Calibration laboratories check airspeed probes by turning them through many angles in a steady wind. By hand this takes a day per probe, and the head drifts away from the calibrated spot. They need a motor-driven probe traverse that hangs outside the tunnel wall and reaches in through a horizontal slot. It sets pitch (the pipe swings in the horizontal plane) and yaw (the pipe turns about its own line) while the head stays put.

A run lasts hours, unattended, in 2-degree steps, each started from rest in full wind. If power fails, the wind must not turn the probe. The rig works indoors beside its control cabinet, and its leads must unplug at the rig.

The tunnel frame has two upright columns of four M10 holes at 64 mm pitch, 2,446 mm apart. The probe line lies 417 mm above the columns' middle. The test point is 502 mm inside the frame's outer face and 1,455 mm from the left column, seen from the room. The probe pipe is 25.4 mm across, within 0.15 mm.

The maker is a small machine builder with turning, milling, grinding, welding, sheet metal and printing. Outside firms supply castings, mouldings, extrusions, gears and coatings.

| Need | Target |
|---|---|
| Volume | 10 a year |
| Pitch, head still | 45° each way, 3°/s or faster |
| Yaw | 180° each way, 30°/s |
| Shift of test point along tunnel | 70 mm each way |
| Pipe and probe | 5 kg, taken at the test point |
| Drag at 45 m/s | 57 N at the test point |
| Lost motion, each angle | 0.05° at most |
| Head drift over a sweep, wind off | 2 mm at most |
| Depth into the room, cables included, pipe not | 1,200 mm at most |
| Mass | 130 kg at most |
| Cost to build | 30,000 euros |

The designer's answer:

**What the brief asks of the machine**

The pivot lies in the airstream, where no bearing can stand. The load is small but far out: 49 N of weight and 57 N of drag at the end of a long pipe. Every step starts against that drag.

**1. A pivot made by two slides**

A curved rail centred on the test point would need only one motor for pitch. It would be a special guide about 1.6 m long, and shifting the test point would still need a slide. I use two straight slides and a rotary stage. At pitch a and reach R, the long slide moves R sin a and the cross slide advances R(1 − cos a). A second rotary stage turns the pipe.

**2. Reach: 1,050 mm from pitch axis to test point**

- At 45° the pitch axis stands 1,050 × 0.707 − 502 = 240 mm from the wall. The yaw motor, 40 mm longer for its brake, swings out 163 mm, so it clears. At 900 mm reach only 134 mm would be left, and it would hit.
- At 1,300 mm the machine would sit 250 mm further into the room and pass the 1,200 mm limit.
- Travel needed is 2 × 1,050 × sin 45° = 1,485 mm along the wall, plus 140 mm of shift, and 308 mm across. The limit switches leave 1,644 and 310 mm.

**3. Long slide below, cross slide above**

The other order needs two cross slides in step under a moving beam. Here one beam stands still, and only the short slide rides.

The beam is two aluminium tubes, 200 × 140 × 4 mm, side by side under 2 mm deck sheets. The 400 mm width takes the slide and its cable chain next to each other. With about 40 kg at mid-span the sag is 392 × 2,300³ / (48 × 70,000 × 17.9 × 10⁶) = 0.08 mm. Steel tubes of this size would add some 63 kg and break the mass limit.

**4. Screws for the slides**

A belt on a 40 mm pulley would let the drag push back with 1.1 N m. On a 10 mm lead screw it is 57 × 0.010 / 2π = 0.09 N m, or 0.02 at the motor behind a 5:1 gearhead.

The long screw spans 1,864 mm and whirls at 18.9 × 17.2 / 1,864² × 10⁷ = 936 rpm, so I allow about 750. At 65 mm/s a 10 mm lead turns at 390 rpm; a 5 mm lead would double that. The motor's full 2,400 rpm gives only 480 at the screw. The short cross screw has a 5 mm lead and no gearhead.

Size 15 rails carry both slides. The stack tips the long slide with an estimated 80 N m, so one rail's two blocks share 80 / 0.064 = 1,250 N. Each is rated 11.4 kN.

Either slide pushes with 800 N, at its peak 1,200, and can crush a hand while no one watches, and nothing guards against that yet. Before release, a fence must enclose the sweep, with an interlocked door that cuts the drives' torque. The model doesn't have it: its place within the 1,200 mm depth has to be worked out.

**5. Worms for the two angles**

A planetary drive would hang on its brake alone and leave little room for a pipe through its middle. A single-start worm with an 80-tooth wheel has a lead angle of 3.6° against a friction angle of about 4.25°, so it locks. It also leaves a 31 mm bore. The worm is duplex: its thread thickens along its length, and a shim under its housing sets 0.02 mm of play at 40 mm radius, or 0.03°.

| Axis | Needed | Given |
|---|---|---|
| Long | about 150 N: drag, friction, starting | 800 N, limited by current |
| Cross | less: the drag acts mostly across it | 800 N, limited by current |
| Pitch | 57 × 1.05 = 60 N m | 1.9 × 80 × 0.455 = 69 N m |
| Yaw | friction and small offsets | 69 N m |

From rest the worm's efficiency may fall to 0.28. The pitch motor then needs 60 / (80 × 0.28) = 2.7 N m, and its drive allows 3.0.

The worms lock only while their grease keeps enough friction, and gusts can shake so thin a lock loose. The pitch and yaw motors therefore have spring-applied brakes, which close when the current fails. Each holds 2 N m, or 2 × 80 = 160 N m at the table with no help from friction, against the wind's 60. They are wired through spare poles of the encoder plugs, because the socket panel is full.

The probe tips the yaw bearing hardest: 75 N at 1.14 m is 86 N m, or 2 × 86 / 0.066 = 2.6 kN on a crossed roller bearing of 22.3 kN static rating.

**6. Holding the pipe over the pitch axis**

A round riser and a ribbed bracket lift the yaw axis 160 mm above the pitch table. The yaw stage faces the room and the pipe runs back across the pitch axis, so the two axes meet. A collet grips the pipe at both ends of 144 mm.

**7. Cost at ten a year**

The cost aim favours repetition over a best size for each axis. Both slides share one body section, carriage, end blocks and motor housing. Pitch and yaw share one rotary stage, though yaw needs far less torque. All four motors are alike, but for the brakes on pitch and yaw.

**How the pieces are made**

- Slide bodies: one extrusion, with underside, rail seats and ends milled. Milling the long one from bar would turn 25 kg into 7.
- Carriages, end blocks, rotary housings, bracket: milled 6061, black anodised. Bores that must line up are reamed or bored.
- Tables, riser, collet, ring nuts: turned, then drilled or milled.
- Deck, covers, shelf, wall angles, socket panel: laser-cut 5052 sheet, bent where needed.
- Corner angles, cleats, posts: sawn and drilled.
- Dowelled joints use one round fit and one slot, so hole distances need no special accuracy.

**Bought**

Servo motors, two of them with brakes, gearhead, couplings, rails, ball screws, bearings, cable chains, switches, plugs, and worm pairs with shaft ends finished to order.

**Cables**

All leads end at a keyed socket panel on the deck. Two chains carry the moving ones. Their least radius of 75 mm suits cables up to 10 mm at 7.5 diameters. The yaw cables lie in a loose loop on a shelf, which takes up the pitch.

**Assembly and service**

1. Join tubes, deck and pads; shim the pads into one plane.
2. Fit the long body, rails, carriage, screw, end blocks and motor. Set the nut in line near the fixed bearings, then fit the cover.
3. Fit the saddle and build the cross slide on it.
4. Build the rotary stages on the bench; screw each worm into mesh and shim it.
5. Stack pitch stage, riser, bracket, yaw stage and collet.
6. Add shelf, chains, end plates and cables. Hang and level the rig, its 106 kg strapped to a lift table until all wall bolts are tight; the wall slots allow about 8 mm up or down.

Guide blocks and nuts are greased with the covers on. A worm's shim is changed with the worm in mesh.

**Check against the brief**

- Volume: not shown until the shop hours are worked out; the special tools are few, chiefly the extrusion die and the gear cutter.
- Tunnel interfaces and pipe: met. Wall slots 2,446 mm apart at 64 mm pitch, probe line 417 mm above their middle, mid-travel 1,455 mm from the left column; collet bore 25.6 mm for a pipe of 25.55 at most.
- Pitch range: to be tested at both ends. The cross slide has only 2 mm to spare, and the pitch limit switches open only about 1° past 45°. If either falls short, lengthen the cross body or move the switches.
- Pitch speed: met, 65 / 1,050 rad/s = 3.5°/s at the slowest point.
- Yaw: met, 180° each way at 30°/s, or 400 of the motor's 2,400 rpm. Its limit is in software only.
- Shift: met, (1,644 − 1,485) / 2 = 79 mm each way against 70.
- 5 kg payload: to be tested. The yaw bearing has ample margin, but bending of the whole stack must still be worked out.
- Drag: to be tested. The pitch drive runs with 69 N m against 60, but starting depends on the worm's friction at rest. If it sticks, the 3.0 N m limit must rise. Hours of running take 1.65 of the motor's lasting 1.9 N m.
- Lost motion: the mesh is set to 0.03°; the whole stack is to be tested. Above 0.05°, a thinner shim must close the mesh.
- Head drift: to be tested. Mesh play alone gives 0.5 mm; errors of slides, squareness and pipe have to be added first.
- Power failure: met by the sum, 160 N m of brake against 60 of wind; the brakes' hold is to be tested. The slides have no brakes: wind may push them along, which shifts the probe but does not turn it. A slanted pipe could then strike the slot's end: show that friction holds the long slide, or give its motor a brake.
- Depth: not met yet. The rig takes about 1,030 mm, which leaves 170 mm for the fence, and its place is still open.
- Mass: met by estimate, 106 kg and perhaps 10 kg more against 130, without the fence; weigh the first.
- Cost: not costed; quotes and hours must be totalled before release. Shared stages, motors and section serve it.

Trade-offs, three still open:

- A run into the pitch stop loads the wheel with 3.0 × 80 × 0.455 = 109 N m, against a lasting 70. The teeth's stress, impact included, is still to be worked out; the stop may need a buffer.
- The collet slips before the yaw drive stalls, unseen by the encoder. Work out its grip against the twist of an offset probe.
- The long cover sags and rides on plastic skids.
- The long chain may droop until its links reach their stops. Its free run of up to 1,010 mm must be checked against the maker's limit, or supported.

design.py (build123d, millimetres) builds the pieces and their assembly, and ends with product, the parts list, where each made piece names the folder of its shop programs. Its other words: bodies: what moves as one, the first standing still; joins: how the copies of a body hold; joints: a tree, each at 0 in the pose drawn; stops: copies that meet at the end of a range; loops: pins that close a linkage; couples: gears, screws, belts and cables; cables: drawn only; order: each copy with the way it comes from, and how far; show: about six seconds of the product at work; stands: false if it is held, hung or bolted down; mounted: what a wall, door or bench holds; yearly: how many are made in a year; spec: the ratings, loads, sizes and flows of such a product; drives: what moves each axis; tools: tool points with their payload. Part 1 of 4:

FILE: design.py
"""Four-axis probe traverse for a wind tunnel wall: long stage, cross slide, pitch stage and yaw stage on a box beam."""

import math
from collections import defaultdict

from build123d import *


# ---------------------------------------------------------------- sizes

THREAD_PITCH = {3: 0.5, 4: 0.7, 5: 0.8, 6: 1, 8: 1.25}
CLEARANCE = {3: 3.4, 4: 4.5, 5: 5.5, 6: 6.6, 8: 9}
COUNTERBORE = {4: 8, 5: 9.5, 6: 11}
LEAD_IN, THREAD_LEAD_IN = 0.5, 0.7
PILOT_PLAY, GROUND_PLAY = 0.04, 0.006  # on the diameter of a turned and of a ground spigot
BEARING_FIT = 0.008  # m5, on the diameter of every journal
NIP = 0.03  # by which a clamping face stands proud
DOWEL_D, DOWEL_L, PIN_LEAD_IN, REAM_STOCK = 4, 12, 0.3, 0.1  # m6 pins, pressed into one part (H7) and a push fit in the other
DOWEL_SLOT_L, DOWEL_DEEP = 6, DOWEL_L / 2 + 1  # one pin or a spigot locates a part; the pin that clocks it sits in a slot that points there
NIPPLE_D, NIPPLE_L = 6, 6  # flush grease nipples

# Box beam: two tubes side by side under a deck of sheets
BEAM_START, BEAM_L, BEAM_Z = -14, 2300, 8
BEAM_END = BEAM_START + BEAM_L
TUBE_W, TUBE_H, TUBE_WALL = 200, 140, 4
BEAM_W = 2 * TUBE_W
DECK_T, DECK_GAP = 2, 1
DECK_Z = BEAM_Z + TUBE_H + DECK_T
FIRST_SEAM, SHEET_L = 450, 552
SEAMS = [BEAM_START, *(FIRST_SEAM + k * SHEET_L for k in range(4)), BEAM_END]
DECK_ROWS, DECK_PITCH = (22, 388), SHEET_L / 6
BAY_ROWS, BAY_FIRST, BAY_PITCH = (182, 218), 90, 85  # the sheet under the long motor
END_T, END_H, END_FRONT, END_BACK, END_CORNER = 15, 258, -42, 455, 50
ANGLE_LEG, ANGLE_T, ANGLE_GAUGE = 40, 4, 22
ANGLE_BEAM_Z, ANGLE_PLATE_Z = (20, 120), (40, 108)
ANGLE_BEAM_X = (BEAM_START + ANGLE_GAUGE, BEAM_END - ANGLE_GAUGE)
RIVET_D, RIVET_L, RIVET_NECK, RIVET_THREAD = 9, 12, 7.2, 6.5  # M6 rivet nuts in the tubes' walls, threaded only behind the neck that folds
CLEAT, CLEAT_L, CLEAT_BOLTS, CLEAT_SCREWS = 25, 130, 90, 40
CLEAT_Y = (120, BEAM_W - 120)
CLEAT_Z = BEAM_Z + TUBE_WALL + CLEAT / 2
WALL_LEG, WALL_T, WALL_R, WALL_GAUGE = 80, 6, 9, 58
WALL_BOLTS, WALL_SLOTS, WALL_SLOT = (-100, 0, 100), (-96, -32, 32, 96), (26, 11)  # slots for M10 into the tunnel frame
PAD_W, PAD_L, PAD_H, PAD_SCREWS, PAD_SINK = 45, 130, 22, 100, 7
PAD_SHIM_L, PAD_SHIM_T = 30, 1  # one under each end of a pad, peeled or stacked until all pads lie in one plane within 0.03
PAD_PITCH = SHEET_L / 4
PAD_X = [FIRST_SEAM + (k + 0.5) * PAD_PITCH for k in range(13)]

# Linear stages; x runs from the motor end of the body, z from its underside
LONG_X, LONG_Y, LONG_L = 420, 170, 1844
CROSS_Y, CROSS_L = -220, 510
STACK_X, STACK_Y = 610, 132  # the pitch axis
BODY_W, BODY_H, BODY_WALL, BODY_FLOOR = 114, 44, 7, 7
BODY_GROOVES, GROOVE_W, GROOVE_DEEP = (15, 25), 4, 1.5
SEAT_Z, SEAT_IN, SHOULDER_Z = 8, 23, 11  # rail seats
SCREW_Z, STAGE_H = 40, 67
RAIL_Y = 32
RAIL_W, RAIL_H, RAIL_WAIST, RAIL_PITCH, RAIL_SINK = 15, 15, 11, 60, 5.3  # size 15 profile rail
BLOCK_H, BLOCK_GAP, BLOCK_W, BLOCK_L, BLOCK_STEEL, BLOCK_HOLES, BLOCK_DEEP = 28, 4.3, 34, 61.4, 39.4, 26, 5
BLOCK_X = 31
SCREW_D, JOURNAL_D, DRIVE_D = 20, 15, 8
LONG_LEAD, CROSS_LEAD = 10, 5  # the coarse lead keeps the long screw under its whirling speed
NUT_D, NUT_L, NUT_FLANGE_D, NUT_FLANGE_T, NUT_FLATS, NUT_PCD = 36, 41, 58, 10, 44, 47  # DIN 69051 nuts, 20 x 5 with four turns of balls and 20 x 10 with three
NUT_ROOM = 0.6  # on the diameter: the nut floats on its flange until it is set in line with the bearings
CARRIAGE_HALF, CARRIAGE_NOSE, CARRIAGE_W = 62, 104, 98
CARRIAGE_Z, CARRIAGE_DECK, CARRIAGE_SEAT = SEAT_Z + BLOCK_H, 46, 48
WING_IN, WING_OUT, WING_Z = 39, 56, 45
HUMP_W, HUMP_Z, TUNNEL_W, TUNNEL_Z = 58, 62, 23, 52
BOSS_W, BOSS_Z, BOSS_STEP_Z = 46, 17, 26
TOP_HOLES = (110, 96)
HEAD_T, TAIL_T, END_BLOCK_EDGE = 30, 16, 55
BEARING_D, BEARING_W, BEARING_LIP_D = 32, 9, 27  # 7002 and 6002
HEAD_LIP, TAIL_LIP, HEAD_PILOT = 4, 3, 38
RING_NUT_L, RING_NUT_SLOT, CLAMP_THREAD = 5, (4, 2), (35, 1.5)  # ring nuts clamp the outer rings of the thrust bearings
LOCK_D, LOCK_T, LOCK_THREAD = 25, 7, 12
CLIP_GROOVE_D, CLIP_GROOVE_W = 14.3, 1.1  # DIN 471
BUFFER_D, BUFFER_L, BUFFER_Y = 15, (20, 10), 40  # a pair at each end; they can give 6 mm before metal meets
SKID_D, SKID_H, SKID_STEM, SKID_X, SKID_Y = 10, 1.3, (6, 5), (-75, 55), 21  # the cover rides on them where it sags
BLOCK_PORT, BLOCK_WAY_D, WING_NIPPLE_Z = 25, 2.5, 51  # grease ways to the top ports of the guide blocks
WAY_SPOT_D, WAY_SPOT_DEEP = 3, 2  # each slanted way starts on a spot face, inside the O-ring of its port
NUT_PORT, NUT_WAY_D, GUN_HOLE_X, GUN_HOLE_D = 24, 3.5, 200, 5.2  # the nut is greased through a hole in the body's wall
COVER_W, COVER_H, COVER_T, COVER_R, COVER_Z, COVER_TAB = 74, 16, 1.5, 4, 65, (15, 56)
COVER_SCREW_X, COVER_SCREW_Y = 8, 20
END_BLOCK_H = COVER_Z - COVER_T
SENSOR_L, SENSOR_T, SENSOR_H, SENSOR_Z, SENSOR_HOLES, SENSOR_FOOT = 30, 13, 22, 36, 22, 5
VANE_X, VANE_GAP, FLAG_L, VANE_T, VANE_Z, VANE_BACK = -43, 44, 11, 2, (47, 66), 10
VANE_SEAT, VANE_HOLES, TRACK_STEP = 12, 8, 10  # each flag has a track of its own
OVERTRAVEL = 2  # from a limit to its buffer
LONG_Z = DECK_Z + PAD_SHIM_T + PAD_H
SADDLE_T, SADDLE_X, SADDLE_Y = 8, (-86, 68), (-110, 230)
SADDLE_Z = LONG_Z + STAGE_H
CROSS_Z = SADDLE_Z + SADDLE_T
LONG_FEET = [x - LONG_X for x in PAD_X]
CROSS_FEET, CROSS_DOWELS = [300, 360, 420, 480], (295, 495)
FOOT_SCREWS = 34  # across a stage body
END_DOWEL_Y, END_DOWEL_Z = 36, 4

# Servo motors, with the NEMA 23 face
MOTOR_W, MOTOR_L, MOTOR_FLANGE, MOTOR_BOLTS, MOTOR_PILOT, MOTOR_SHAFT, MOTOR_SHAFT_L = 57, 140, 8, 47.14, 38.1, 9.525, 20.6
BRAKE_L, BRAKE_HOLD = 40, 2  # what the brake adds to the pitch and yaw motors, and its N m: 160 at the table, against 60 from the wind
TERMINAL_FROM, TERMINAL_TO, TERMINAL_H = 74, 100, 41
SOCKET_X, SOCKET_Y, SOCKET_D, SOCKET_L = 55, 15, 17, 12  # M17 circular connectors
PLUG_D, PLUG_L = 21, 60
INSERTS = {"power": (4, 2, 7), "encoder": (12, 1, 11), "sensor": (7, 1, 8.5)}  # pins, their diameter and their circle: no plug enters another kind's socket
CONTACT_L = 6
GEAR_FLANGE, GEAR_RING, GEAR_L, GEAR_RATIO = 16, 19, 80, 5  # the motor's full speed cannot whirl the long screw
MOUNT_L, MOUNT_CORNER, MOUNT_SCREWS, MOUNT_GRIP, MOUNT_RECESS, KEY_HOLE_D = 50, 1.5, (46, 16), 22, 2.5, 7
WORM_MOUNT_L, MOUNT_FLOOR, MOUNT_RELIEF, MOUNT_THROAT, MOUNT_ROOM = 58, 3, 24, 15.5, 33  # worm drives only
COUPLING_D, COUPLING_L, COUPLING_HUB, COUPLING_Z, DRIVE_END = 25, 30, 10, 12, 25
CLAMP_X, CLAMP_Z = 8.5, (5, COUPLING_L - 5)  # the coupling's screws
MOTOR_RATED, SCREW_EFFICIENCY = 1.9, 0.85  # N m at 12 A
MOTOR_LIMITS = {"pitch": 3, "yaw": 2.4}  # N m at the drives' limits of 19 and 15 A: the pitch worm starts from rest against the wind
THRUST_LIMITS = 800, 1200  # N, set as current limits to spare the long screw and the buffers
WIND_MOMENT = 60  # N m on the pitch axis: 13 on the pipe at 30 m/s, twice that with a probe, 2.25 times that at 45 m/s

# Rotary stages; z runs along the table's axis from the base, the motor lies toward +x
ROTARY_W, ROTARY_H, ROTARY_CORNER, ROTARY_BOLTS, ROTARY_SINK, ROTARY_DOWELS = 136, 43, 2, 124, 5.5, 116
LUG_X, LUG_H = 25, 8
ROTARY_FLOOR, ROTARY_RELIEF_D, ROTARY_SEAT_TOP, SEAL_D, SEAL_DEEP = 6, 74, 19, 104, 3
RING_BORE, RING_D, RING_W, RING_TRACK, RING_PCI, RING_PCO, RING_SINK = 35, 95, 15, 66, 45, 83, 4.4  # crossed roller bearing
RING_TOP = ROTARY_FLOOR + RING_W
MODULE, TEETH, WORM_D, WHEEL_W, BACKLASH = 1, 80, 16, 14, 0.02  # 0.03 degrees at the table
ADDENDUM, DEDENDUM = 0.8 * MODULE, MODULE  # 20 degree stub teeth on worm and wheel
WORM_TOOTH_T = 1.1 * MODULE  # at the pitch line: the hard thread is thin, and leaves the rest of the pitch to the bronze teeth
FLANK = math.tan(math.radians(20))
WORM_LEAD, WHEEL_R = math.pi * MODULE, TEETH * MODULE / 2
LEAD_ANGLE, FRICTION_ANGLE = math.atan(MODULE / WORM_D), math.radians(4.25)  # 3.6 degrees of lead lock even while the greased worm runs
WORM_EFFICIENCY = math.tan(LEAD_ANGLE) / math.tan(LEAD_ANGLE + FRICTION_ANGLE)
WORM_TIP_R, WORM_ROOT_R = WORM_D / 2 + ADDENDUM, WORM_D / 2 - DEDENDUM
WORM_Y, WORM_Z = WHEEL_R + WORM_D / 2, RING_TOP + 1.2 + WORM_TIP_R  # its crest runs 1.2 mm over the table bearing
WORM_THREAD, WORM_RELIEF, WORM_SHANK, WORM_SHANK_R, WORM_SHOULDER_R = 13, 15, 61, 8.5, 7.25  # from the mesh
NEEDLE_BORE, NEEDLE_CUP_D, NEEDLE_CUP_L, NEEDLE_WALL, NEEDLE_D, NEEDLES, NEEDLE_X = 13, 19, 12, 1, 2, 18, 36  # HK1312 at the worm's tail
NEEDLE_PRESS = 0.03  # R6, the seat of a drawn cup in aluminium
WORM_BORE = NEEDLE_CUP_D - NEEDLE_PRESS
MESH_SHIM_T, WORM_SPIGOT, BORE_CAP_L = 2, 7, 6  # the worm is duplex: a shim 0.5 thinner takes up 0.01 of backlash
WORM_JOURNAL_D, WORM_BEARING_D, WORM_BEARING_W = 10, 30, 9  # two 7200 B, back to back in the coupling housing
WORM_NUT_D, WORM_NUT_T, WORM_NUT_PITCH = 18, 4, 0.75  # KM0
PRELOAD_THREAD, PRELOAD_BORE = (32, 1), 26
WORM_PAIR_TOP = MOUNT_FLOOR + 2 * WORM_BEARING_W
WORM_COUPLING_Z = WORM_PAIR_TOP + WORM_NUT_T + 0.5
WORM_MOUNT_X = ROTARY_W / 2 + MESH_SHIM_T
HUB_R, HUB_TURN, THROUGH_D = 29, 22.5, 31
TABLE_D, TABLE_TOP, TABLE_GAP, TABLE_CIRCLES, TABLE_SINK = 132, 51, 0.5, (94, 116), 4.5
STOP_R, STOP_D, STOP_L, STOP_ANGLE, STOP_GROOVE_W, STOP_GROOVE_DEEP = 57, 6, 20, 48, 7, 5  # a pin in the pitch table meets the ends of a groove, past the working 45 degrees
STOP_PRESS, CAP_PRESS = 0.02, 0.3  # interference of that pin, and of the rubber cap in the worm's bore
MAGNET_D, MAGNET_T, MAGNET_Z = 4, 3, TABLE_TOP - 4
SWITCH_R, SWITCH_ANGLE, SWITCH_HOLES, SWITCH_H = 72, 56, 14, 7  # the magnet opens a switch some 10 degrees before its middle
ADAPTER_T, ADAPTER_REACH, ADAPTER_SINK = 20, 170, 7
ADAPTER_Z = CROSS_Z + STAGE_H
PITCH_POSE, PROBE_REACH = 8, 1050  # reach from the pitch axis to the test point
PAYLOAD_KG = 5  # pipe and probe
RISER_D, RISER_SHOULDER, RISER_NECK_D, RISER_H = 134, 62, 100, 92
RISER_BORE, RISER_FLOOR, RISER_PCD, SPIGOT_L = 64, 10, 82, 3
BRACKET_T, BRACKET_FACE, BRACKET_HEEL, BRACKET_SINK, PIPE_WAY_D = 14, -75, 6, 5.5, 40
BRACKET_BACK = BRACKET_FACE + BRACKET_T
RIB_X, RIB_TOP, RIB_TOE, RIB_SCREWS_Z, RIB_SCREW_Y = (ROTARY_W - BRACKET_T) / 2, 4, 5, (35, 90), -15
BASE_SCREWS_X, BASE_DOWELS_X, BASE_SINK = (-40, 0, 40), (-20, 20), 6.5
PIPE_D = 25.4  # the one-inch carbon probe pipe
COLLET_BORE = PIPE_D + 0.2  # the pipe is sold within 0.15
COLLET_FLANGE_D, COLLET_FLANGE_T, COLLET_PCD, COLLET_L, COLLET_TAIL = 68, 6, 56, 56, 88  # it runs through the stage, with jaws and a nut at each end
COLLET_D, COLLET_PITCH, COLLET_THREAD, COLLET_RELIEF = 30, 1, (9, 22), 3  # measured from a tip
CONE_R, CONE_L, CONE_ANGLE, SLIT_W, SLIT_L = 13.6, 5, 8, 1.5, 34
COLLET_NUT_D, COLLET_NUT_Z, COLLET_NUT_THREAD, COLLET_NUT_FLATS = 37, (-21, 2), 10, (34, 14)  # thread and cone anodised and greased; tightened to 20 N m with a 34 mm spanner

# Cable chains, their brackets and the shelf
LINK_PITCH, LINK_H, LINK_W, LINK_SIDE, LINK_BAR, LINK_FOOT, LINK_HOLES = 40, 35, 100, 8, (16, 3), 18, 60
LINK_SWING, BEND_LINKS = (-0.5, 30), 9
LINK_TURN = 180 / BEND_LINKS
CHAIN_SPAN = LINK_PITCH / math.sin(math.radians(LINK_TURN / 2))
LONG_BEND_X, LONG_CHAIN_Y, LONG_RUNS = 204, 330, (22, 6)  # links in the fixed and the moving run
CROSS_BEND_Y, CROSS_CHAIN_X, CROSS_CHAIN_Z, CROSS_RUNS = -205, 770, 320, (12, 4)
LONG_FIXED_X, LONG_MOVING_X = (LONG_BEND_X + (n - 0.5) * LINK_PITCH for n in LONG_RUNS)
CROSS_FIXED_Y, CROSS_MOVING_Y = (CROSS_BEND_Y + (n - 0.5) * LINK_PITCH for n in CROSS_RUNS)
PLATE_T = 10
BRACKET_LOW = END_H + 25  # what sweeps over the far end plate leaves a finger's gap
TOWER_X, TOWER_Y, TOWER_W, TOWER_GATE, TOWER_GATE_H, TOWER_SCREWS = 528, 280, 110, (36, 92), 28, (12, 101)
TOWER_H = DECK_Z + 2 * LINK_FOOT + CHAIN_SPAN - CROSS_Z
TOWER_FOOT, TOWER_FOOT_SCREW = (12, 16, 28), 21  # blocks behind the tower
ROOF_L = 135
ARM_X, ARM_Y, ARM_T, ARM_FOOT, ARM_LIFT, ARM_H = 590, 394, 12, 88, BRACKET_LOW - CROSS_Z, (45, 78, 108)
ARM_L = CROSS_CHAIN_X + CHAIN_SPAN + LINK_FOOT - ARM_X
ARM_FOOT_SCREWS, ARM_END_SCREWS = (15, 75), (48, 96)
ANCHOR_L, ANCHOR_H = 170, 2 * (CROSS_CHAIN_Z - BRACKET_LOW)
HANGER_Y, HANGER_L, HANGER_TOP, HANGER_SCREWS = -165, 120, CROSS_CHAIN_Z + LINK_W / 2 + 1, (15, 105)
CAP_W, CAP_T = 58, 20
PROFILE, PROFILE_PORT, POST_X, POST_Y, POST_THREAD = 25, 5, 765, (-82, 180), 16
REAR_POST, REAR_POST_SCREWS = (20, 40), 22
SHELF_Z, SHELF_X, SHELF_Y, SHELF_T, SHELF_RIM, SHELF_R = 458, (700, 1000), (-205, 215), 2, 13, 2
SHELF_SLOT_AT, SHELF_SLOT, SHELF_BOLTS_Y = (835, 75), (110, 44), (-185, 50)
SHELF_ARM_Y = (-200, 200)
EDGING_T, EDGING_W = 1.5, 6
FRONT_POST_L = SHELF_Z - PROFILE - HANGER_TOP - CAP_T
REAR_POST_L = SHELF_Z - PROFILE - ADAPTER_Z - ADAPTER_T
PANEL_X, PANEL_Y, PANEL_W, PANEL_H, PANEL_FOOT, PANEL_T, PANEL_R = 1340, 318, 160, 80, 45, 4, 5
PANEL_PITCH, PANEL_ROWS, PANEL_THREAD, PANEL_SCREWS = 33, (26, 63), 16, (32, 100)
JUNCTION_AT, JUNCTION_HOLES, JUNCTION_FOOT, JUNCTION_H = (-74, 78), 42, 4, 42
POWER_D, SIGNAL_D, TRUNK_D, LEAD_D = 10, 9, 5, 3  # the chains' least radius takes no thicker cable
TIE_D = POWER_D + SIGNAL_D
P_CLIP_AT = (-77, -40)  # its screw in the saddle: it carries the cross motor's cables over the long stage
P_CLIP_D, P_CLIP_W, P_CLIP_T, P_CLIP_REACH, P_CLIP_HOLE = 20, 12, 1.4, 18, 5.3  # the reach is from the screw to the middle of the loop

UP, DOWN, RIGHT, LEFT, BACK, FRONT = (0, 0, 1), (0, 0, -1), (1, 0, 0), (-1, 0, 0), (0, 1, 0), (0, -1, 0)
ABOVE, BELOW = (Align.CENTER, Align.CENTER, Align.MIN), (Align.CENTER, Align.CENTER, Align.MAX)
SIDES = (-1, 1)

# ---------------------------------------------------------------- features


def facing(out, points):
    """Places on a face, with z pointing out of it."""
    return [Location(Plane(p, z_dir=out)) for p in points]


def grid(dx, dy, z):
    return [(i * dx / 2, j * dy / 2, z) for i in SIDES for j in SIDES]


def ring(d, count, z, start=0):
    turns = [math.radians(start + k * 360 / count) for k in range(count)]
    return [(d / 2 * math.cos(a), d / 2 * math.sin(a), z) for a in turns]


def span(width):
    return -width / 2, width / 2


def block(xs, ys, zs, mode=Mode.ADD):
    with Locations((min(xs), min(ys), min(zs))):
        Box(*(abs(b - a) for a, b in (xs, ys, zs)), align=Align.MIN, mode=mode)


def rod(d, z0, z1, mode=Mode.ADD):
    with Locations((0, 0, z0)):
        Cylinder(d / 2, z1 - z0, align=ABOVE, mode=mode)


def drilled(places, d, depth, lead_in=0):
    with Locations(*places):
        Cylinder(d / 2, depth, align=BELOW, mode=Mode.SUBTRACT)
        if lead_in:
            Cone(d / 2, d / 2 + lead_in, lead_in, align=BELOW, mode=Mode.SUBTRACT)


def blind(places, d, depth):
    """Holes that end in the drill's point."""
    drilled(places, d, depth)
    with Locations(*(p * Pos(0, 0, -depth) for p in places)):
        Cone(0, d / 2, 0.3 * d, align=BELOW, mode=Mode.SUBTRACT)


def tapped(places, d, depth):
    """Blind threads; the core is drilled three pitches deeper. A through thread is drawn by drilled()."""
    drilled(places, d, depth)
    drilled(places, d - THREAD_PITCH[d], depth + 3 * THREAD_PITCH[d])


def cleared(places, d, depth, sink=0):
    drilled(places, CLEARANCE[d], depth)
    if sink:
        drilled(places, COUNTERBORE[d], sink)


def reamed(places, d=DOWEL_D, depth=DOWEL_DEEP):
    """Blind H7 holes with a lead-in; the drill goes deeper than the reamer."""
    drilled(places, d, depth, PIN_LEAD_IN)
    drilled(places, d - REAM_STOCK, depth + 0.7 * d)


def reamed_through(places, thick, d=DOWEL_D):
    """H7 holes with a lead-in at each end."""
    drilled(places, d, thick, PIN_LEAD_IN)
    drilled([p * Pos(0, 0, -thick) * Rot(180, 0, 0) for p in places], d, thick, PIN_LEAD_IN)


def dowel_slot(place, depth=DOWEL_DEEP, through=False, d=DOWEL_D):
    """Along x of place, H7 across, with a lead-in at each mouth."""
    length = d + DOWEL_SLOT_L - DOWEL_D
    with BuildSketch(Plane(place)) as slot:
        SlotOverall(length, d)
    extrude(slot.sketch, amount=-depth, mode=Mode.SUBTRACT)
    for end in [place] + [place * Pos(0, 0, -depth) * Rot(180, 0, 0)] * through:
        with BuildSketch(Plane(end)) as lead_in:
            SlotOverall(length + 2 * PIN_LEAD_IN, d + 2 * PIN_LEAD_IN)
        extrude(lead_in.sketch, amount=-PIN_LEAD_IN, taper=45, mode=Mode.SUBTRACT)


def thrust_seat(place, d, depth, pair, nut_d, pitch):
    """H7 seat of a pair of bearings, so deep under place, and the thread of the ring nut over them."""
    drilled([place * Pos(0, 0, pair + RING_NUT_L + 0.5 - depth)], nut_d, RING_NUT_L + 1)
    drilled([place * Pos(0, 0, pair - depth)], nut_d - pitch, 3)
    drilled([place * Pos(0, 0, pair - 3 - depth)], d, pair - 3, LEAD_IN)


def outline(points, plane=Plane.XY):
    """A closed sketch through (x, y), or (x, y, radius) for a rounded corner."""
    with BuildSketch(plane) as sketch:
        with BuildLine():
            Polyline([p[:2] for p in points], close=True)
        make_face()
        for p in points:
            if len(p) == 3:
                fillet(sketch.vertices().sort_by_distance((*p[:2], 0))[0], p[2])
    return sketch.sketch


def mirrored(half):
    return [*half, *((-p[0], *p[1:]) for p in reversed(half))]


def turned(profile):
    revolve(outline(profile, Plane.XZ), axis=Axis.Z)


def bent_angle(foot, leg, t, r, width):
    """A sheet bent square: its foot lies on z = 0 along +x, its leg stands on x = 0."""
    section = [(0, 0, r + t), (foot, 0), (foot, t), (t, t, r), (t, leg), (0, leg)]
    extrude(outline(section, Plane.XZ), amount=width / 2, both=True)


# ---------------------------------------------------------------- beam

DECK_SCREWS = [(BAY_FIRST + k * BAY_PITCH, y) for k in range(5) for y in DECK_ROWS + BAY_ROWS]
DECK_SCREWS += [(FIRST_SEAM + (k + 0.5) * DECK_PITCH, y) for k in range(20) for y in DECK_ROWS]
DECK_HOLES = [(x, y, 4) for x, y in DECK_SCREWS]
DECK_HOLES += [(x, LONG_Y + y, 6) for x in PAD_X for y in span(PAD_SCREWS)]
DECK_HOLES += [(LONG_FIXED_X, LONG_CHAIN_Y + y, 6) for y in span(LINK_HOLES)]
DECK_HOLES += [(PANEL_X + PANEL_SCREWS[0], PANEL_Y + y, 6) for y in span(PANEL_SCREWS[1])]
RIVET_NUTS = [facing(UP, [(x, y, BEAM_Z + TUBE_H) for x, y, d in DECK_HOLES if d == 6])]
RIVET_NUTS += [facing(out, [(x, y, BEAM_Z + z) for x in ANGLE_BEAM_X for z in ANGLE_BEAM_Z]) for out, y in ((FRONT, 0), (BACK, BEAM_W))]
CLEAT_X = (BEAM_START + CLEAT / 2, BEAM_END - CLEAT / 2)
BELLY_HOLES = facing(DOWN, [(x, y + dy, BEAM_Z) for x in CLEAT_X for y in CLEAT_Y for dy in span(CLEAT_SCREWS)])
END_BOLTS = [(y + dy, CLEAT_Z) for y in CLEAT_Y for dy in span(CLEAT_BOLTS)]
PAD_HOLES = facing(UP, [(0, y, PAD_H) for y in span(PAD_SCREWS)])
WALL_HOLES = facing(UP, [(WALL_GAUGE, y, WALL_T) for y in WALL_BOLTS])
PANEL_HOLES = facing(UP, [(PANEL_SCREWS[0], y, PANEL_T) for y in span(PANEL_SCREWS[1])])
PANEL_SOCKETS = facing(LEFT, [(0, k * PANEL_PITCH, z) for k in range(-2, 3) for z in PANEL_ROWS])


def beam_tube(y0):
    with BuildPart() as tube:
        with BuildSketch(Plane.YZ.offset(BEAM_START)):
            with Locations((y0 + TUBE_W / 2, BEAM_Z + TUBE_H / 2)):
                Rectangle(TUBE_W, TUBE_H)
                Rectangle(TUBE_W - 2 * TUBE_WALL, TUBE_H - 2 * TUBE_WALL, mode=Mode.SUBTRACT)
        extrude(amount=BEAM_L)
        drilled(facing(UP, [(x, y, BEAM_Z + TUBE_H) for x, y, d in DECK_HOLES if d == 4 and y0 < y < y0 + TUBE_W]), 4, TUBE_WALL)
        drilled([p for side in RIVET_NUTS for p in side if y0 <= round(p.position.Y) <= y0 + TUBE_W], RIVET_D, TUBE_WALL, LEAD_IN)
        cleared([p for p in BELLY_HOLES if y0 < p.position.Y < y0 + TUBE_W], 6, TUBE_WALL)
    return tube.part


def make_front_tube():
    return beam_tube(0)


def make_rear_tube():
    return beam_tube(TUBE_W)


def deck_sheet(k):
    start, end = SEAMS[k : k + 2]
    with BuildPart() as sheet:
        block((DECK_GAP / 2, end - start - DECK_GAP / 2), (0, BEAM_W), (0, DECK_T))
        for size in (4, 6):
            if points := [(x - start, y, DECK_T) for x, y, d in DECK_HOLES if d == size and start < x < end]:
                cleared(facing(UP, points), size, DECK_T)
    return sheet.part


def make_motor_deck():
    return deck_sheet(0)


def make_plain_deck():
    return deck_sheet(1)


def make_middle_deck():
    return deck_sheet(2)


def make_tail_deck():
    return deck_sheet(4)


def make_end_plate():
    """Flat on z = 0; x runs toward the wall, y upward."""
    edge = [(END_FRONT + END_CORNER, 0), (END_BACK, 0), (END_BACK, END_H), (END_FRONT, END_H, 2), (END_FRONT, END_CORNER)]
    with BuildPart() as plate:
        extrude(outline(edge), amount=END_T, dir=UP)
        cleared(facing(UP, [(*p, END_T) for p in END_BOLTS]), 8, END_T)
        drilled(facing(UP, [(y, BEAM_Z + z, END_T) for y in (-ANGLE_GAUGE, BEAM_W + ANGLE_GAUGE) for z in ANGLE_PLATE_Z]), 6, END_T)
        drilled(facing(UP, [(END_BACK - WALL_GAUGE, END_H / 2 + z, END_T) for z in WALL_BOLTS]), 8, END_T)
    return plate.part


def angle_holes(leg, heights):
    if leg == "x":
        return facing(BACK, [(ANGLE_GAUGE, ANGLE_T, z) for z in heights])
    return facing(RIGHT, [(ANGLE_T, ANGLE_GAUGE, z) for z in heights])


def corner_angle(plate_leg, beam_leg):
    """The leg on the end plate is mitred to follow the plate's corner."""
    section = [(0, 0), (ANGLE_LEG, 0), (ANGLE_LEG, ANGLE_T), (ANGLE_T, ANGLE_T), (ANGLE_T, ANGLE_LEG), (0, ANGLE_LEG)]
    mitre = outline([(0, 0), (ANGLE_LEG, 0), (ANGLE_LEG, ANGLE_LEG)], Plane.XZ if plate_leg == "x" else Plane.YZ)
    with BuildPart() as angle:
        extrude(outline(section), amount=TUBE_H, dir=UP)
        extrude(mitre, amount=ANGLE_LEG, both=True, mode=Mode.SUBTRACT)
        cleared(angle_holes(plate_leg, ANGLE_PLATE_Z) + angle_holes(beam_leg, ANGLE_BEAM_Z), 6, ANGLE_T)
    return angle.part


def make_left_angle():
    return corner_angle("x", "y")


def make_right_angle():
    return corner_angle("y", "x")


def make_cleat():
    with BuildPart() as cleat:
        Box(CLEAT, CLEAT_L, CLEAT)
        drilled(facing(RIGHT, [(CLEAT / 2, y, 0) for y in span(CLEAT_BOLTS)]), 8, CLEAT)
        tapped(facing(DOWN, [(0, y, -CLEAT / 2) for y in span(CLEAT_SCREWS)]), 6, 14)
    return cleat.part


def make_wall_angle():
    with BuildPart() as angle:
        bent_angle(WALL_LEG, WALL_LEG, WALL_T, WALL_R, END_H)
        cleared(WALL_HOLES, 8, WALL_T)
        with BuildSketch(Plane.YZ):
            with Locations(*[(y, WALL_GAUGE) for y in WALL_SLOTS]):
                SlotOverall(*WALL_SLOT)
        extrude(amount=WALL_T, mode=Mode.SUBTRACT)
    return angle.part


def make_stage_pad():
    with BuildPart() as pad:
        Box(PAD_W, PAD_L, PAD_H, align=ABOVE)
        cleared(PAD_HOLES, 6, PAD_H, PAD_SINK)
        tapped(facing(UP, [(0, y, PAD_H) for y in span(FOOT_SCREWS)]), 5, 12)
    return pad.part


def make_socket_panel():
    with BuildPart() as panel:
        bent_angle(PANEL_FOOT, PANEL_H, PANEL_T, PANEL_R, PANEL_W)
        cleared(PANEL_HOLES, 6, PANEL_T)
        drilled(PANEL_SOCKETS, PANEL_THREAD, PANEL_T)  # M16 x 1
    return panel.part


# ---------------------------------------------------------------- linear stages

END_SCREWS = [(s * y, z) for s in SIDES for y, z in (((BODY_W - BODY_WALL) / 2, 38), (47, SHOULDER_Z / 2))]
BLOCK_SCREWS = [(x + dx, y + dy) for x, y, _ in grid(2 * BLOCK_X, 2 * RAIL_Y, 0) for dx, dy, _ in grid(BLOCK_HOLES, BLOCK_HOLES, 0)]
NUT_SEAT = Location(Plane((-CARRIAGE_NOSE, 0, SCREW_Z), x_dir=BACK, z_dir=LEFT))
NUT_HOLES = facing(UP, [p for p in ring(NUT_PCD, 8, 0) if abs(p[0]) > 1])
SCREW_MOUNT = Location(Plane((-HEAD_T, 0, SCREW_Z), x_dir=FRONT, z_dir=LEFT))
MOUNT_HOLES = facing(UP, grid(*MOUNT_SCREWS, 0))
VANE_OUT = (BODY_W + SENSOR_T + VANE_T) / 2
VANE_SCREW_Z = VANE_Z[1] - VANE_BACK / 2
END_DOWELS = [(s * END_DOWEL_Y, END_DOWEL_Z) for s in SIDES]
TOP_DOWELS = facing(UP, [(0, y, STAGE_H) for y in span(TOP_HOLES[1])])
SKID_SEATS = facing(UP, [(x, s * SKID_Y, HUMP_Z) for x in SKID_X for s in SIDES])
PORTS_X = span(2 * (BLOCK_X - BLOCK_PORT))
WING_NIPPLES = [facing((0, s, 0), [(x, s * WING_OUT, WING_NIPPLE_Z) for x in PORTS_X]) for s in SIDES]
BLOCK_WAYS = [p for s in SIDES for p in facing((0, -s, -1), [(x, s * RAIL_Y, CARRIAGE_Z) for x in PORTS_X])]
BLOCK_WAY_L = (WING_NIPPLE_Z - CARRIAGE_Z) * math.sqrt(2)
NUT_NIPPLE = facing(BACK, [(NUT_PORT - CARRIAGE_NOSE, CARRIAGE_W / 2, SCREW_Z)])


def stroke(length):
    """Where the carriage's middle lies when it meets each buffer."""
    return BUFFER_L[0] + CARRIAGE_NOSE, length - BUFFER_L[1] - CARRIAGE_HALF


def sensor_places(length, side):
    """The leading flag passes beside a fork; the trailing one enters it just before the buffers, and stays in it while they give."""
    near, far = stroke(length)
    inset, out = VANE_GAP / 2 + OVERTRAVEL, (0, side, 0)
    return [Location(Plane((x + VANE_X, side * BODY_W / 2, SENSOR_Z), x_dir=(-side, 0, 0), z_dir=out)) for x in (near + inset, far - inset)]


def vane_holes(side):
    return facing(BACK, [(VANE_X + side * VANE_SEAT + x, VANE_OUT + TRACK_STEP, VANE_SCREW_Z) for x in span(VANE_HOLES)])


def rail_holes(length):
    count = int((length - 12) // RAIL_PITCH)
    return [length / 2 + (k - count / 2) * RAIL_PITCH for k in range(count + 1)]


def foot_holes(feet):
    return facing(UP, [(x, y, BODY_FLOOR) for x in feet for y in span(FOOT_SCREWS)])


def cover_holes(length):
    return facing(UP, [(x, s * COVER_SCREW_Y, COVER_Z) for x in (-COVER_SCREW_X, length + COVER_SCREW_X) for s in SIDES])


def body_section(stock=0):
    """The extrusion; stock is left on the underside, the rail seats and their shoulders for milling."""
    out, shoulder = BODY_W / 2, RAIL_Y + RAIL_W / 2 - stock
    half = [(out, -stock)]
    for z in BODY_GROOVES:
        half += [(out, z - GROOVE_W / 2), (out - GROOVE_DEEP, z - GROOVE_W / 2), (out - GROOVE_DEEP, z + GROOVE_W / 2), (out, z + GROOVE_W / 2)]
    half += [(out, BODY_H), (out - BODY_WALL, BODY_H), (out - BODY_WALL, SHOULDER_Z), (shoulder, SHOULDER_Z)]
    return mirrored(half + [(shoulder, SEAT_Z + stock), (SEAT_IN, SEAT_Z + stock), (SEAT_IN, BODY_FLOOR)])


def stage_body(length, feet, side, dowels=()):
    """Its ends are milled square with the rail seats."""
    with BuildPart() as body:
        extrude(outline(body_section(), Plane.YZ), amount=length, dir=RIGHT)
        drilled(facing(UP, [(x, s * RAIL_Y, SEAT_Z) for x in rail_holes(length) for s in SIDES]), 4, SEAT_Z)
        cleared(foot_holes(feet), 5, BODY_FLOOR)
        tapped(facing(LEFT, [(0, *p) for p in END_SCREWS]) + facing(RIGHT, [(length, *p) for p in END_SCREWS]), 4, 12)
        drilled([p * Pos(x, 0, 0) for p in sensor_places(length, side) for x in span(SENSOR_HOLES)], 3, BODY_WALL)
        reamed(facing(LEFT, [(0, *p) for p in END_DOWELS]) + facing(RIGHT, [(length, *p) for p in END_DOWELS]))
        drilled(facing(BACK, [(GUN_HOLE_X, BODY_W / 2, SCREW_Z)]), GUN_HOLE_D, BODY_WALL)
        if dowels:
            reamed_through(facing(UP, [(x, 0, BODY_FLOOR) for x in dowels]), BODY_FLOOR)
    return body.part


def make_long_body():
    return stage_body(LONG_L, LONG_FEET, -1)


def make_cross_body():
    return stage_body(CROSS_L, CROSS_FEET, 1, CROSS_DOWELS)


def stage_cover(length):
    out, low = COVER_W / 2, COVER_Z - COVER_H
    half = [(out - COVER_T, END_BLOCK_H, COVER_R), (out - COVER_T, low), (out, low), (out, COVER_Z, COVER_R + COVER_T)]
    with BuildPart() as cover:
        extrude(outline(mirrored(half), Plane.YZ.offset(DECK_GAP)), amount=length - 2 * DECK_GAP, dir=RIGHT)
        block((-COVER_TAB[0], length + COVER_TAB[0]), span(COVER_TAB[1]), (END_BLOCK_H, COVER_Z))
        cleared(cover_holes(length), 4, COVER_T)
    return cover.part


def make_long_cover():
    return stage_cover(LONG_L)


def make_cross_cover():
    return stage_cover(CROSS_L)


def end_slot(way):
    return Location(Plane((0, *END_DOWELS[1]), x_dir=BACK, z_dir=(-way, 0, 0)))


def end_block(way, thick):
    """Its inner face lies on x = 0; the bearing goes in from outside."""
    out, inward = (way, 0, 0), (-way, 0, 0)
    half = [(BODY_W / 2, 0), (BODY_W / 2, END_BLOCK_EDGE), (COVER_W / 2, END_BLOCK_H)]
    extrude(outline(mirrored(half), Plane.YZ), amount=thick, dir=out)
    bore = facing(out, [(way * thick, 0, SCREW_Z)])
    drilled(bore, BEARING_LIP_D, thick)
    reamed_through(facing(inward, [(0, *p) for p in END_DOWELS]), thick)
    dowel_slot(end_slot(way))
    cleared(facing(inward, [(0, *p) for p in END_SCREWS]), 4, thick)
    tapped(facing(inward, [(0, s * BUFFER_Y, SCREW_Z) for s in SIDES]), 4, 11.5)
    tapped(facing(UP, [(way * COVER_SCREW_X, s * COVER_SCREW_Y, END_BLOCK_H) for s in SIDES]), 4, 8)


def make_bearing_block():
    with BuildPart() as part:
        end_block(-1, HEAD_T)
        drilled([SCREW_MOUNT], HEAD_PILOT, MOUNT_RECESS, LEAD_IN)  # H7
        thrust_seat(SCREW_MOUNT, BEARING_D, HEAD_T - HEAD_LIP, 2 * BEARING_W, *CLAMP_THREAD)
        tapped([SCREW_MOUNT * p for p in MOUNT_HOLES], 4, 10)
    return part.part


def make_tail_block():
    with BuildPart() as part:
        end_block(1, TAIL_T)
        drilled(facing(RIGHT, [(TAIL_T, 0, SCREW_Z)]), BEARING_D, TAIL_T - TAIL_LIP + 1, LEAD_IN)  # H7; the bearing floats by 1 mm
    return part.part


def make_carriage():
    whole, nose = (-CARRIAGE_NOSE, CARRIAGE_HALF), (-CARRIAGE_NOSE, -CARRIAGE_HALF)
    with BuildPart() as carriage:
        block(whole, span(CARRIAGE_W), (CARRIAGE_Z, CARRIAGE_DECK))
        block(whole, span(HUMP_W), (CARRIAGE_DECK, HUMP_Z))
        for s in SIDES:  # the wings rise past the cover
            block(span(2 * CARRIAGE_HALF), (s * WING_IN, s * WING_OUT), (WING_Z, STAGE_H))
        block(nose, span(HUMP_W), (BOSS_STEP_Z, CARRIAGE_Z))
        block(nose, span(BOSS_W), (BOSS_Z, BOSS_STEP_Z))
        block(span(2 * CARRIAGE_HALF), span(TUNNEL_W), (CARRIAGE_Z, TUNNEL_Z), Mode.SUBTRACT)
        drilled([NUT_SEAT], NUT_D + NUT_ROOM, NUT_L + 12, LEAD_IN)
        tapped([NUT_SEAT * p for p in NUT_HOLES], 6, 12)
        cleared(facing(UP, [(*p, STAGE_H) for p in BLOCK_SCREWS]), 4, STAGE_H - CARRIAGE_Z, STAGE_H - CARRIAGE_SEAT)
        tapped(facing(UP, grid(*TOP_HOLES, STAGE_H)), 6, 14)
        for s in SIDES:
            tapped(facing((0, s, 0), [(VANE_X + VANE_SEAT + x, s * WING_OUT, VANE_SCREW_Z) for x in span(VANE_HOLES)]), 3, 9)
        reamed(TOP_DOWELS)
        reamed(SKID_SEATS, SKID_STEM[0], SKID_STEM[1] + 1)
        reamed([*WING_NIPPLES[0], *WING_NIPPLES[1], *NUT_NIPPLE], NIPPLE_D, NIPPLE_L + 1)
        drilled([p * Pos(0, 0, WAY_SPOT_DEEP) for p in BLOCK_WAYS], WAY_SPOT_D, 2 * WAY_SPOT_DEEP)
        drilled(BLOCK_WAYS, BLOCK_WAY_D, BLOCK_WAY_L)
        drilled(NUT_NIPPLE, NUT_WAY_D, CARRIAGE_W / 2)
    return carriage.part


def make_vane():
    """Two flags on one bar, with a pair of holes for each side of the carriage."""
    with BuildPart() as vane:
        block([VANE_X + x for x in span(VANE_GAP + 2 * FLAG_L)], (WING_OUT, VANE_OUT + TRACK_STEP), (VANE_Z[1] - VANE_BACK, VANE_Z[1]))
        for s, out in zip(SIDES, (VANE_OUT, VANE_OUT + TRACK_STEP)):
            edge = VANE_X + s * VANE_GAP / 2
            block((edge, edge + s * FLAG_L), (out - VANE_T, out), VANE_Z)
            cleared(vane_holes(s), 3, VANE_OUT + TRACK_STEP - WING_OUT)
    return vane.part


def sensor_holes(z):
    return facing(UP, [(x, 0, z) for x in span(SENSOR_HOLES)])


def make_sensor_spacer():
    with BuildPart() as spacer:
        Box(SENSOR_L, 2 * SENSOR_FOOT, TRACK_STEP, align=ABOVE)
        cleared(sensor_holes(TRACK_STEP), 3, TRACK_STEP)
    return spacer.part

def ring_nut(d, bore):
    """It bears on z = 0; a tube spanner takes its slots."""
    with BuildPart() as nut:
        turned([(bore / 2, 0), (d / 2 - THREAD_LEAD_IN, 0), (d / 2, THREAD_LEAD_IN), (d / 2, RING_NUT_L), (bore / 2, RING_NUT_L)])
        block(span(2 * d), span(RING_NUT_SLOT[0]), (RING_NUT_L - RING_NUT_SLOT[1], RING_NUT_L), Mode.SUBTRACT)
    return nut.part


def make_clamp_ring():
    return ring_nut(CLAMP_THREAD[0], BEARING_LIP_D)


def coupling_housing(length, spigot_d, spigot_l, coupling_z):
    """It stands on the stage at z = 0, centred by its spigot."""
    top = facing(UP, [(0, 0, length)])
    body = Box(MOTOR_W, MOTOR_W, length, align=ABOVE)
    chamfer(body.edges().filter_by(Axis.Z), MOUNT_CORNER)
    rod(spigot_d - PILOT_PLAY, -spigot_l, 0)
    drilled(top, MOTOR_PILOT, MOUNT_RECESS, LEAD_IN)  # NEMA 23 pilot, H7
    tapped(facing(UP, grid(MOTOR_BOLTS, MOTOR_BOLTS, length)), 5, 14)
    cleared([Pos(0, 0, length) * p for p in MOUNT_HOLES], 4, length, length - MOUNT_GRIP)
    drilled(facing(BACK, [(CLAMP_X, MOTOR_W / 2, coupling_z + z) for z in CLAMP_Z]), KEY_HOLE_D, MOTOR_W / 2)  # a key reaches both screws of the coupling
    return top


def make_screw_motor_mount():
    with BuildPart() as mount:
        top = coupling_housing(MOUNT_L, HEAD_PILOT, MOUNT_RECESS - 0.5, COUPLING_Z)
        drilled(top, BEARING_LIP_D, MOUNT_L + HEAD_T)
    return mount.part


def make_worm_motor_mount():
    with BuildPart() as mount:
        top = coupling_housing(WORM_MOUNT_L, WORM_BORE, WORM_SPIGOT, WORM_COUPLING_Z)
        drilled(top, MOUNT_ROOM, WORM_MOUNT_L - WORM_PAIR_TOP - RING_NUT_L - 0.5)
        thrust_seat(top[0], WORM_BEARING_D, WORM_MOUNT_L - MOUNT_FLOOR, 2 * WORM_BEARING_W, *PRELOAD_THREAD)
        drilled(top, MOUNT_RELIEF, WORM_MOUNT_L - MOUNT_FLOOR + 0.5)
        drilled(top, MOUNT_THROAT, WORM_MOUNT_L + WORM_SPIGOT)
    return mount.part


TOWER_FEET = facing(DOWN, [(TOWER_X + PLATE_T + TOWER_FOOT[0] / 2 - STACK_X, TOWER_Y + y - LONG_Y, 0) for y in TOWER_SCREWS])
ARM_FEET = facing(DOWN, [(ARM_X + x - STACK_X, ARM_Y - LONG_Y, 0) for x in ARM_FOOT_SCREWS])
SADDLE_HOLES = facing(UP, grid(*TOP_HOLES, SADDLE_T))
SADDLE_PINS = span(TOP_HOLES[1]), [CROSS_Y + x - LONG_Y for x in CROSS_DOWELS]  # of the carriage and of the cross body: a hole and a slot for each pair
SADDLE_SLOTS = [Pos(0, y, SADDLE_T) * Rot(0, 0, 90) for _, y in SADDLE_PINS]


def make_saddle():
    with BuildPart() as saddle:
        block(SADDLE_X, SADDLE_Y, (0, SADDLE_T))
        fillet(saddle.edges().filter_by(Axis.Z), 3)
        drilled(SADDLE_HOLES, CLEARANCE[6], SADDLE_T, (2.24 * 6 - CLEARANCE[6]) / 2)  # ISO 10642
        drilled(facing(UP, [(x, CROSS_Y + y - LONG_Y, SADDLE_T) for x in span(FOOT_SCREWS) for y in CROSS_FEET]), 5, SADDLE_T)
        drilled(facing(UP, [(JUNCTION_AT[0], JUNCTION_AT[1] + y, SADDLE_T) for y in span(JUNCTION_HOLES)]), 3, SADDLE_T)
        drilled(facing(UP, [(*P_CLIP_AT, SADDLE_T)]), 5, SADDLE_T)
        cleared(TOWER_FEET + ARM_FEET, 5, SADDLE_T)
        reamed_through(facing(UP, [(0, y, SADDLE_T) for y, _ in SADDLE_PINS]), SADDLE_T)
        for place in SADDLE_SLOTS:
            dowel_slot(place, SADDLE_T, through=True)
    return saddle.part


ADAPTER_HOLES = facing(UP, grid(*reversed(TOP_HOLES), ADAPTER_T))
ADAPTER_SLOT = Location(Plane((TOP_HOLES[1] / 2, 0, 0), x_dir=RIGHT, z_dir=DOWN))
POST_FOOT = facing(DOWN, [(POST_X - STACK_X, POST_Y[1] - STACK_Y + y, 0) for y in span(REAR_POST_SCREWS)])


def make_adapter_plate():
    with BuildPart() as plate:
        block((-ROTARY_W / 2, ADAPTER_REACH), span(ROTARY_W), (0, ADAPTER_T))
        cleared(ADAPTER_HOLES, 6, ADAPTER_T, ADAPTER_SINK)
        tapped(facing(UP, grid(ROTARY_BOLTS, ROTARY_BOLTS, ADAPTER_T)), 5, 14.5)
        cleared(POST_FOOT, 6, ADAPTER_T)
        reamed_through(facing(UP, [(-TOP_HOLES[1] / 2, 0, ADAPTER_T), *ring(ROTARY_DOWELS, 2, ADAPTER_T, 90)]), ADAPTER_T)
        dowel_slot(ADAPTER_SLOT)
    return plate.part


# ---------------------------------------------------------------- rotary stages

WORM_AXIS = Location(Plane((0, WORM_Y, WORM_Z), x_dir=BACK, z_dir=RIGHT))
WORM_MOUTH, WORM_MOUNT = (WORM_AXIS * Pos(0, 0, x) for x in (ROTARY_W / 2, WORM_MOUNT_X))
WORM_TAIL = WORM_AXIS * Rot(180, 0, 0)
ROTARY_HOLES = facing(UP, grid(ROTARY_BOLTS, ROTARY_BOLTS, ROTARY_H))
ROTARY_SLOT = Location(Plane((-ROTARY_DOWELS / 2, 0, 0), x_dir=RIGHT, z_dir=DOWN))
MESH_NIPPLE = facing(BACK, [(0, ROTARY_W / 2, WORM_Z)])
HUB_HOLES = facing(UP, ring(RING_PCI, 8, TABLE_TOP, HUB_TURN))
SWITCH_PLACES = [Rot(0, 0, s * SWITCH_ANGLE) * Pos(0, -SWITCH_R, ROTARY_H) for s in SIDES]
MAGNET_SEAT = facing(FRONT, [(0, -TABLE_D / 2, MAGNET_Z)])[0]
RISER_HOLES = facing(UP, ring(TABLE_CIRCLES[1], 4, RISER_SHOULDER, 45))
COLLET_HOLES = facing(UP, ring(COLLET_PCD, 4, COLLET_FLANGE_T))
WHEEL_LOW, WHEEL_TOP = WORM_Z - WHEEL_W / 2, WORM_Z + WHEEL_W / 2
WHEEL_OUT_R = WHEEL_R + 3 * MODULE  # the rim wraps the worm over the whole face
HUB_DOWEL = Rot(0, 0, 2 * HUB_TURN) * Pos(RING_PCI / 2, 0, WHEEL_TOP)  # the spigot centres the table on the wheel, and this pin clocks it
TABLE_SLOT = HUB_DOWEL * Rot(180, 0, 0)
RISER_DOWEL = facing(UP, [(0, RISER_PCD / 2, RISER_H)])
RISER_SLOT = Location(Plane((-STOP_R, 0, 0), x_dir=RIGHT, z_dir=DOWN))


def spigot(d, tip, root, play=PILOT_PLAY):
    """Profile of a pilot that points down, with its lead-in."""
    r = (d - play) / 2
    return [(r - LEAD_IN, tip), (r, tip + LEAD_IN), (r, root)]


def mouth(d, z):
    """Profile of the lead-in of a bore that opens upward."""
    return [(d / 2 + LEAD_IN, z), (d / 2, z - LEAD_IN)]


def cone_radius(depth):
    return CONE_R + depth * math.tan(math.radians(CONE_ANGLE))


def jaws(tip, way):
    """Profile of one end of the collet: lead-in, cone, thread and relief. way leads from the tip inward."""
    (start, end), neck, bore = COLLET_THREAD, cone_radius(CONE_L), COLLET_BORE / 2
    root, body = end + COLLET_RELIEF, (THROUGH_D - PILOT_PLAY) / 2
    corners = [
        (bore, 1.5), (bore + LEAD_IN, 0), (CONE_R, 0), (neck, CONE_L), (neck, start - THREAD_LEAD_IN), (COLLET_D / 2, start), (COLLET_D / 2, end),
        (neck, end), (neck, root), (COLLET_D / 2, root), (body, root + 1),
    ]
    return [(r, tip + way * depth) for r, depth in corners]


def worm_profile():
    tail, race, journal, drive = -NEEDLE_X - NEEDLE_CUP_L / 2 - 1, (NEEDLE_BORE - GROUND_PLAY) / 2, (WORM_JOURNAL_D + BEARING_FIT) / 2, (DRIVE_D - GROUND_PLAY) / 2
    seat, nut, end = (WORM_MOUNT_X + z for z in (MOUNT_FLOOR, WORM_PAIR_TOP, WORM_COUPLING_Z + COUPLING_HUB))
    relief = WORM_ROOT_R - 0.1
    return [
        (0, tail), (race - LEAD_IN, tail), (race, tail + 1), (race, -WORM_RELIEF - 4), (relief, -WORM_RELIEF - 3), (relief, -WORM_THREAD), (WORM_TIP_R, 1 - WORM_THREAD),
        (WORM_TIP_R, WORM_THREAD - 1), (relief, WORM_THREAD), (relief, WORM_RELIEF + 2), (WORM_SHANK_R, WORM_RELIEF + 5), (WORM_SHANK_R, WORM_SHANK), (WORM_SHOULDER_R, WORM_SHANK + 1),
        (WORM_SHOULDER_R, seat), (journal, seat), (journal, nut - 2), (WORM_JOURNAL_D / 2, nut - 1), (WORM_JOURNAL_D / 2, nut + WORM_NUT_T), (drive, nut + WORM_NUT_T),
        (drive, end - LEAD_IN), (drive - LEAD_IN, end), (0, end),
    ]


WHEEL_PROFILE = [
    (THROUGH_D / 2, RING_TOP - 4), *spigot(RING_BORE, RING_TOP - 4, RING_TOP, GROUND_PLAY), (HUB_R, RING_TOP), (HUB_R, WHEEL_LOW), (WHEEL_OUT_R, WHEEL_LOW),
    (WHEEL_OUT_R, WHEEL_TOP), *mouth(RING_BORE, WHEEL_TOP), (RING_BORE / 2, WHEEL_TOP - 4), (THROUGH_D / 2, WHEEL_TOP - 4),
]
SEAL_R, SEAL_Z = SEAL_D / 2 - TABLE_GAP, ROTARY_H - SEAL_DEEP + 1  # the step of the gap seal
TABLE_PROFILE = [
    (THROUGH_D / 2, WHEEL_TOP - SPIGOT_L), *spigot(RING_BORE, WHEEL_TOP - SPIGOT_L, WHEEL_TOP), (HUB_R, WHEEL_TOP), (HUB_R, SEAL_Z), (SEAL_R, SEAL_Z),
    (SEAL_R, ROTARY_H + TABLE_GAP), (TABLE_D / 2, ROTARY_H + TABLE_GAP), (TABLE_D / 2, TABLE_TOP - LEAD_IN), (TABLE_D / 2 - LEAD_IN, TABLE_TOP), *mouth(THROUGH_D, TABLE_TOP),
]
RISER_PROFILE = [
    (12.5, -SPIGOT_L), *spigot(THROUGH_D, -SPIGOT_L, 0), (RISER_D / 2 - 1, 0), (RISER_D / 2, 1), (RISER_D / 2, RISER_SHOULDER - 1), (RISER_D / 2 - 1, RISER_SHOULDER),
    (RISER_NECK_D / 2, RISER_SHOULDER), (RISER_NECK_D / 2, RISER_H), *mouth(RISER_BORE, RISER_H), (RISER_BORE / 2, RISER_FLOOR), (12.5, RISER_FLOOR),
]
COLLET_FLANGE = [((THROUGH_D - PILOT_PLAY) / 2, 0), (COLLET_FLANGE_D / 2, 0), (COLLET_FLANGE_D / 2, COLLET_FLANGE_T), ((THROUGH_D - PILOT_PLAY) / 2, COLLET_FLANGE_T)]
COLLET_PROFILE = [*jaws(-COLLET_TAIL, 1), *COLLET_FLANGE, *reversed(jaws(COLLET_L, -1))]
NUT_CONE_Z, NUT_RELIEF_Z = -CONE_L - 1.5, COLLET_NUT_Z[0] + COLLET_NUT_THREAD
COLLET_NUT_PROFILE = [  # the jaws' tips lie on z = 0
    (COLLET_D / 2, COLLET_NUT_Z[0]), (COLLET_NUT_D / 2, COLLET_NUT_Z[0]), (COLLET_NUT_D / 2, COLLET_NUT_Z[1] - 2), (COLLET_NUT_D / 2 - 2, COLLET_NUT_Z[1]),
    *((cone_radius(-z) - NIP, z) for z in (COLLET_NUT_Z[1], NUT_CONE_Z)), (COLLET_D / 2 + 0.2, NUT_CONE_Z), (COLLET_D / 2 + 0.2, NUT_RELIEF_Z), (COLLET_D / 2, NUT_RELIEF_Z),
]
STOP_GROOVE_ANGLE = STOP_ANGLE - math.degrees((STOP_GROOVE_W - STOP_D) / 2 / STOP_R)


def make_rotary_housing():
    h, c = ROTARY_W / 2, ROTARY_CORNER
    edge = [(c - h, -h), (h - c, -h), (h, c - h), (h, h + LUG_H), (LUG_X, h + LUG_H), (LUG_X - LUG_H, h, 10), (c - h, h), (-h, h - c), (-h, c - h)]
    with BuildPart() as housing:
        extrude(outline(edge), amount=ROTARY_H, dir=UP)
        rod(SEAL_D, ROTARY_H - SEAL_DEEP, ROTARY_H, Mode.SUBTRACT)
        rod(RING_D + 2 * LEAD_IN, ROTARY_SEAT_TOP, ROTARY_H, Mode.SUBTRACT)
        drilled(facing(UP, [(0, 0, ROTARY_SEAT_TOP)]), RING_D, ROTARY_SEAT_TOP - ROTARY_FLOOR, LEAD_IN)  # H7
        rod(ROTARY_RELIEF_D, 0, ROTARY_FLOOR, Mode.SUBTRACT)
        drilled(facing(UP, ring(RING_PCO, 8, ROTARY_FLOOR)), 4, ROTARY_FLOOR)
        drilled([WORM_MOUTH, WORM_TAIL * Pos(0, 0, h)], WORM_BORE, h, LEAD_IN)  # reamed right through the solid block, before the room is milled
        drilled(MESH_NIPPLE, NIPPLE_D, h - WORM_Y, PIN_LEAD_IN)
        tapped([WORM_MOUTH * p for p in MOUNT_HOLES], 4, 14)
        reamed(facing(DOWN, [(ROTARY_DOWELS / 2, 0, 0)]))
        dowel_slot(ROTARY_SLOT)
        with BuildSketch(Plane.XY.offset(ROTARY_H)):
            with BuildLine(mode=Mode.PRIVATE):
                way = CenterArc((0, 0), STOP_R, -90 - STOP_GROOVE_ANGLE, 2 * STOP_GROOVE_ANGLE)
            SlotArc(way, STOP_GROOVE_W)
        extrude(amount=-STOP_GROOVE_DEEP, mode=Mode.SUBTRACT)
        cleared(ROTARY_HOLES, 5, ROTARY_H, ROTARY_SINK)
        tapped([p * Pos(x, 0, 0) for p in SWITCH_PLACES for x in span(SWITCH_HOLES)], 3, 7)
    return housing.part


def make_mesh_shim():
    """Open to one side, so that it is changed with the worm in mesh."""
    with BuildPart() as shim:
        plate = Box(MOTOR_W, MOTOR_W, MESH_SHIM_T, align=ABOVE)
        chamfer(plate.edges().filter_by(Axis.Z), MOUNT_CORNER)
        with BuildSketch():
            SlotCenterPoint((0, -MOTOR_W / 2), (0, 0), NEEDLE_CUP_D + 0.5)
        extrude(amount=MESH_SHIM_T, mode=Mode.SUBTRACT)
        cleared([Pos(0, 0, MESH_SHIM_T) * p for p in MOUNT_HOLES], 4, MESH_SHIM_T)
    return shim.part
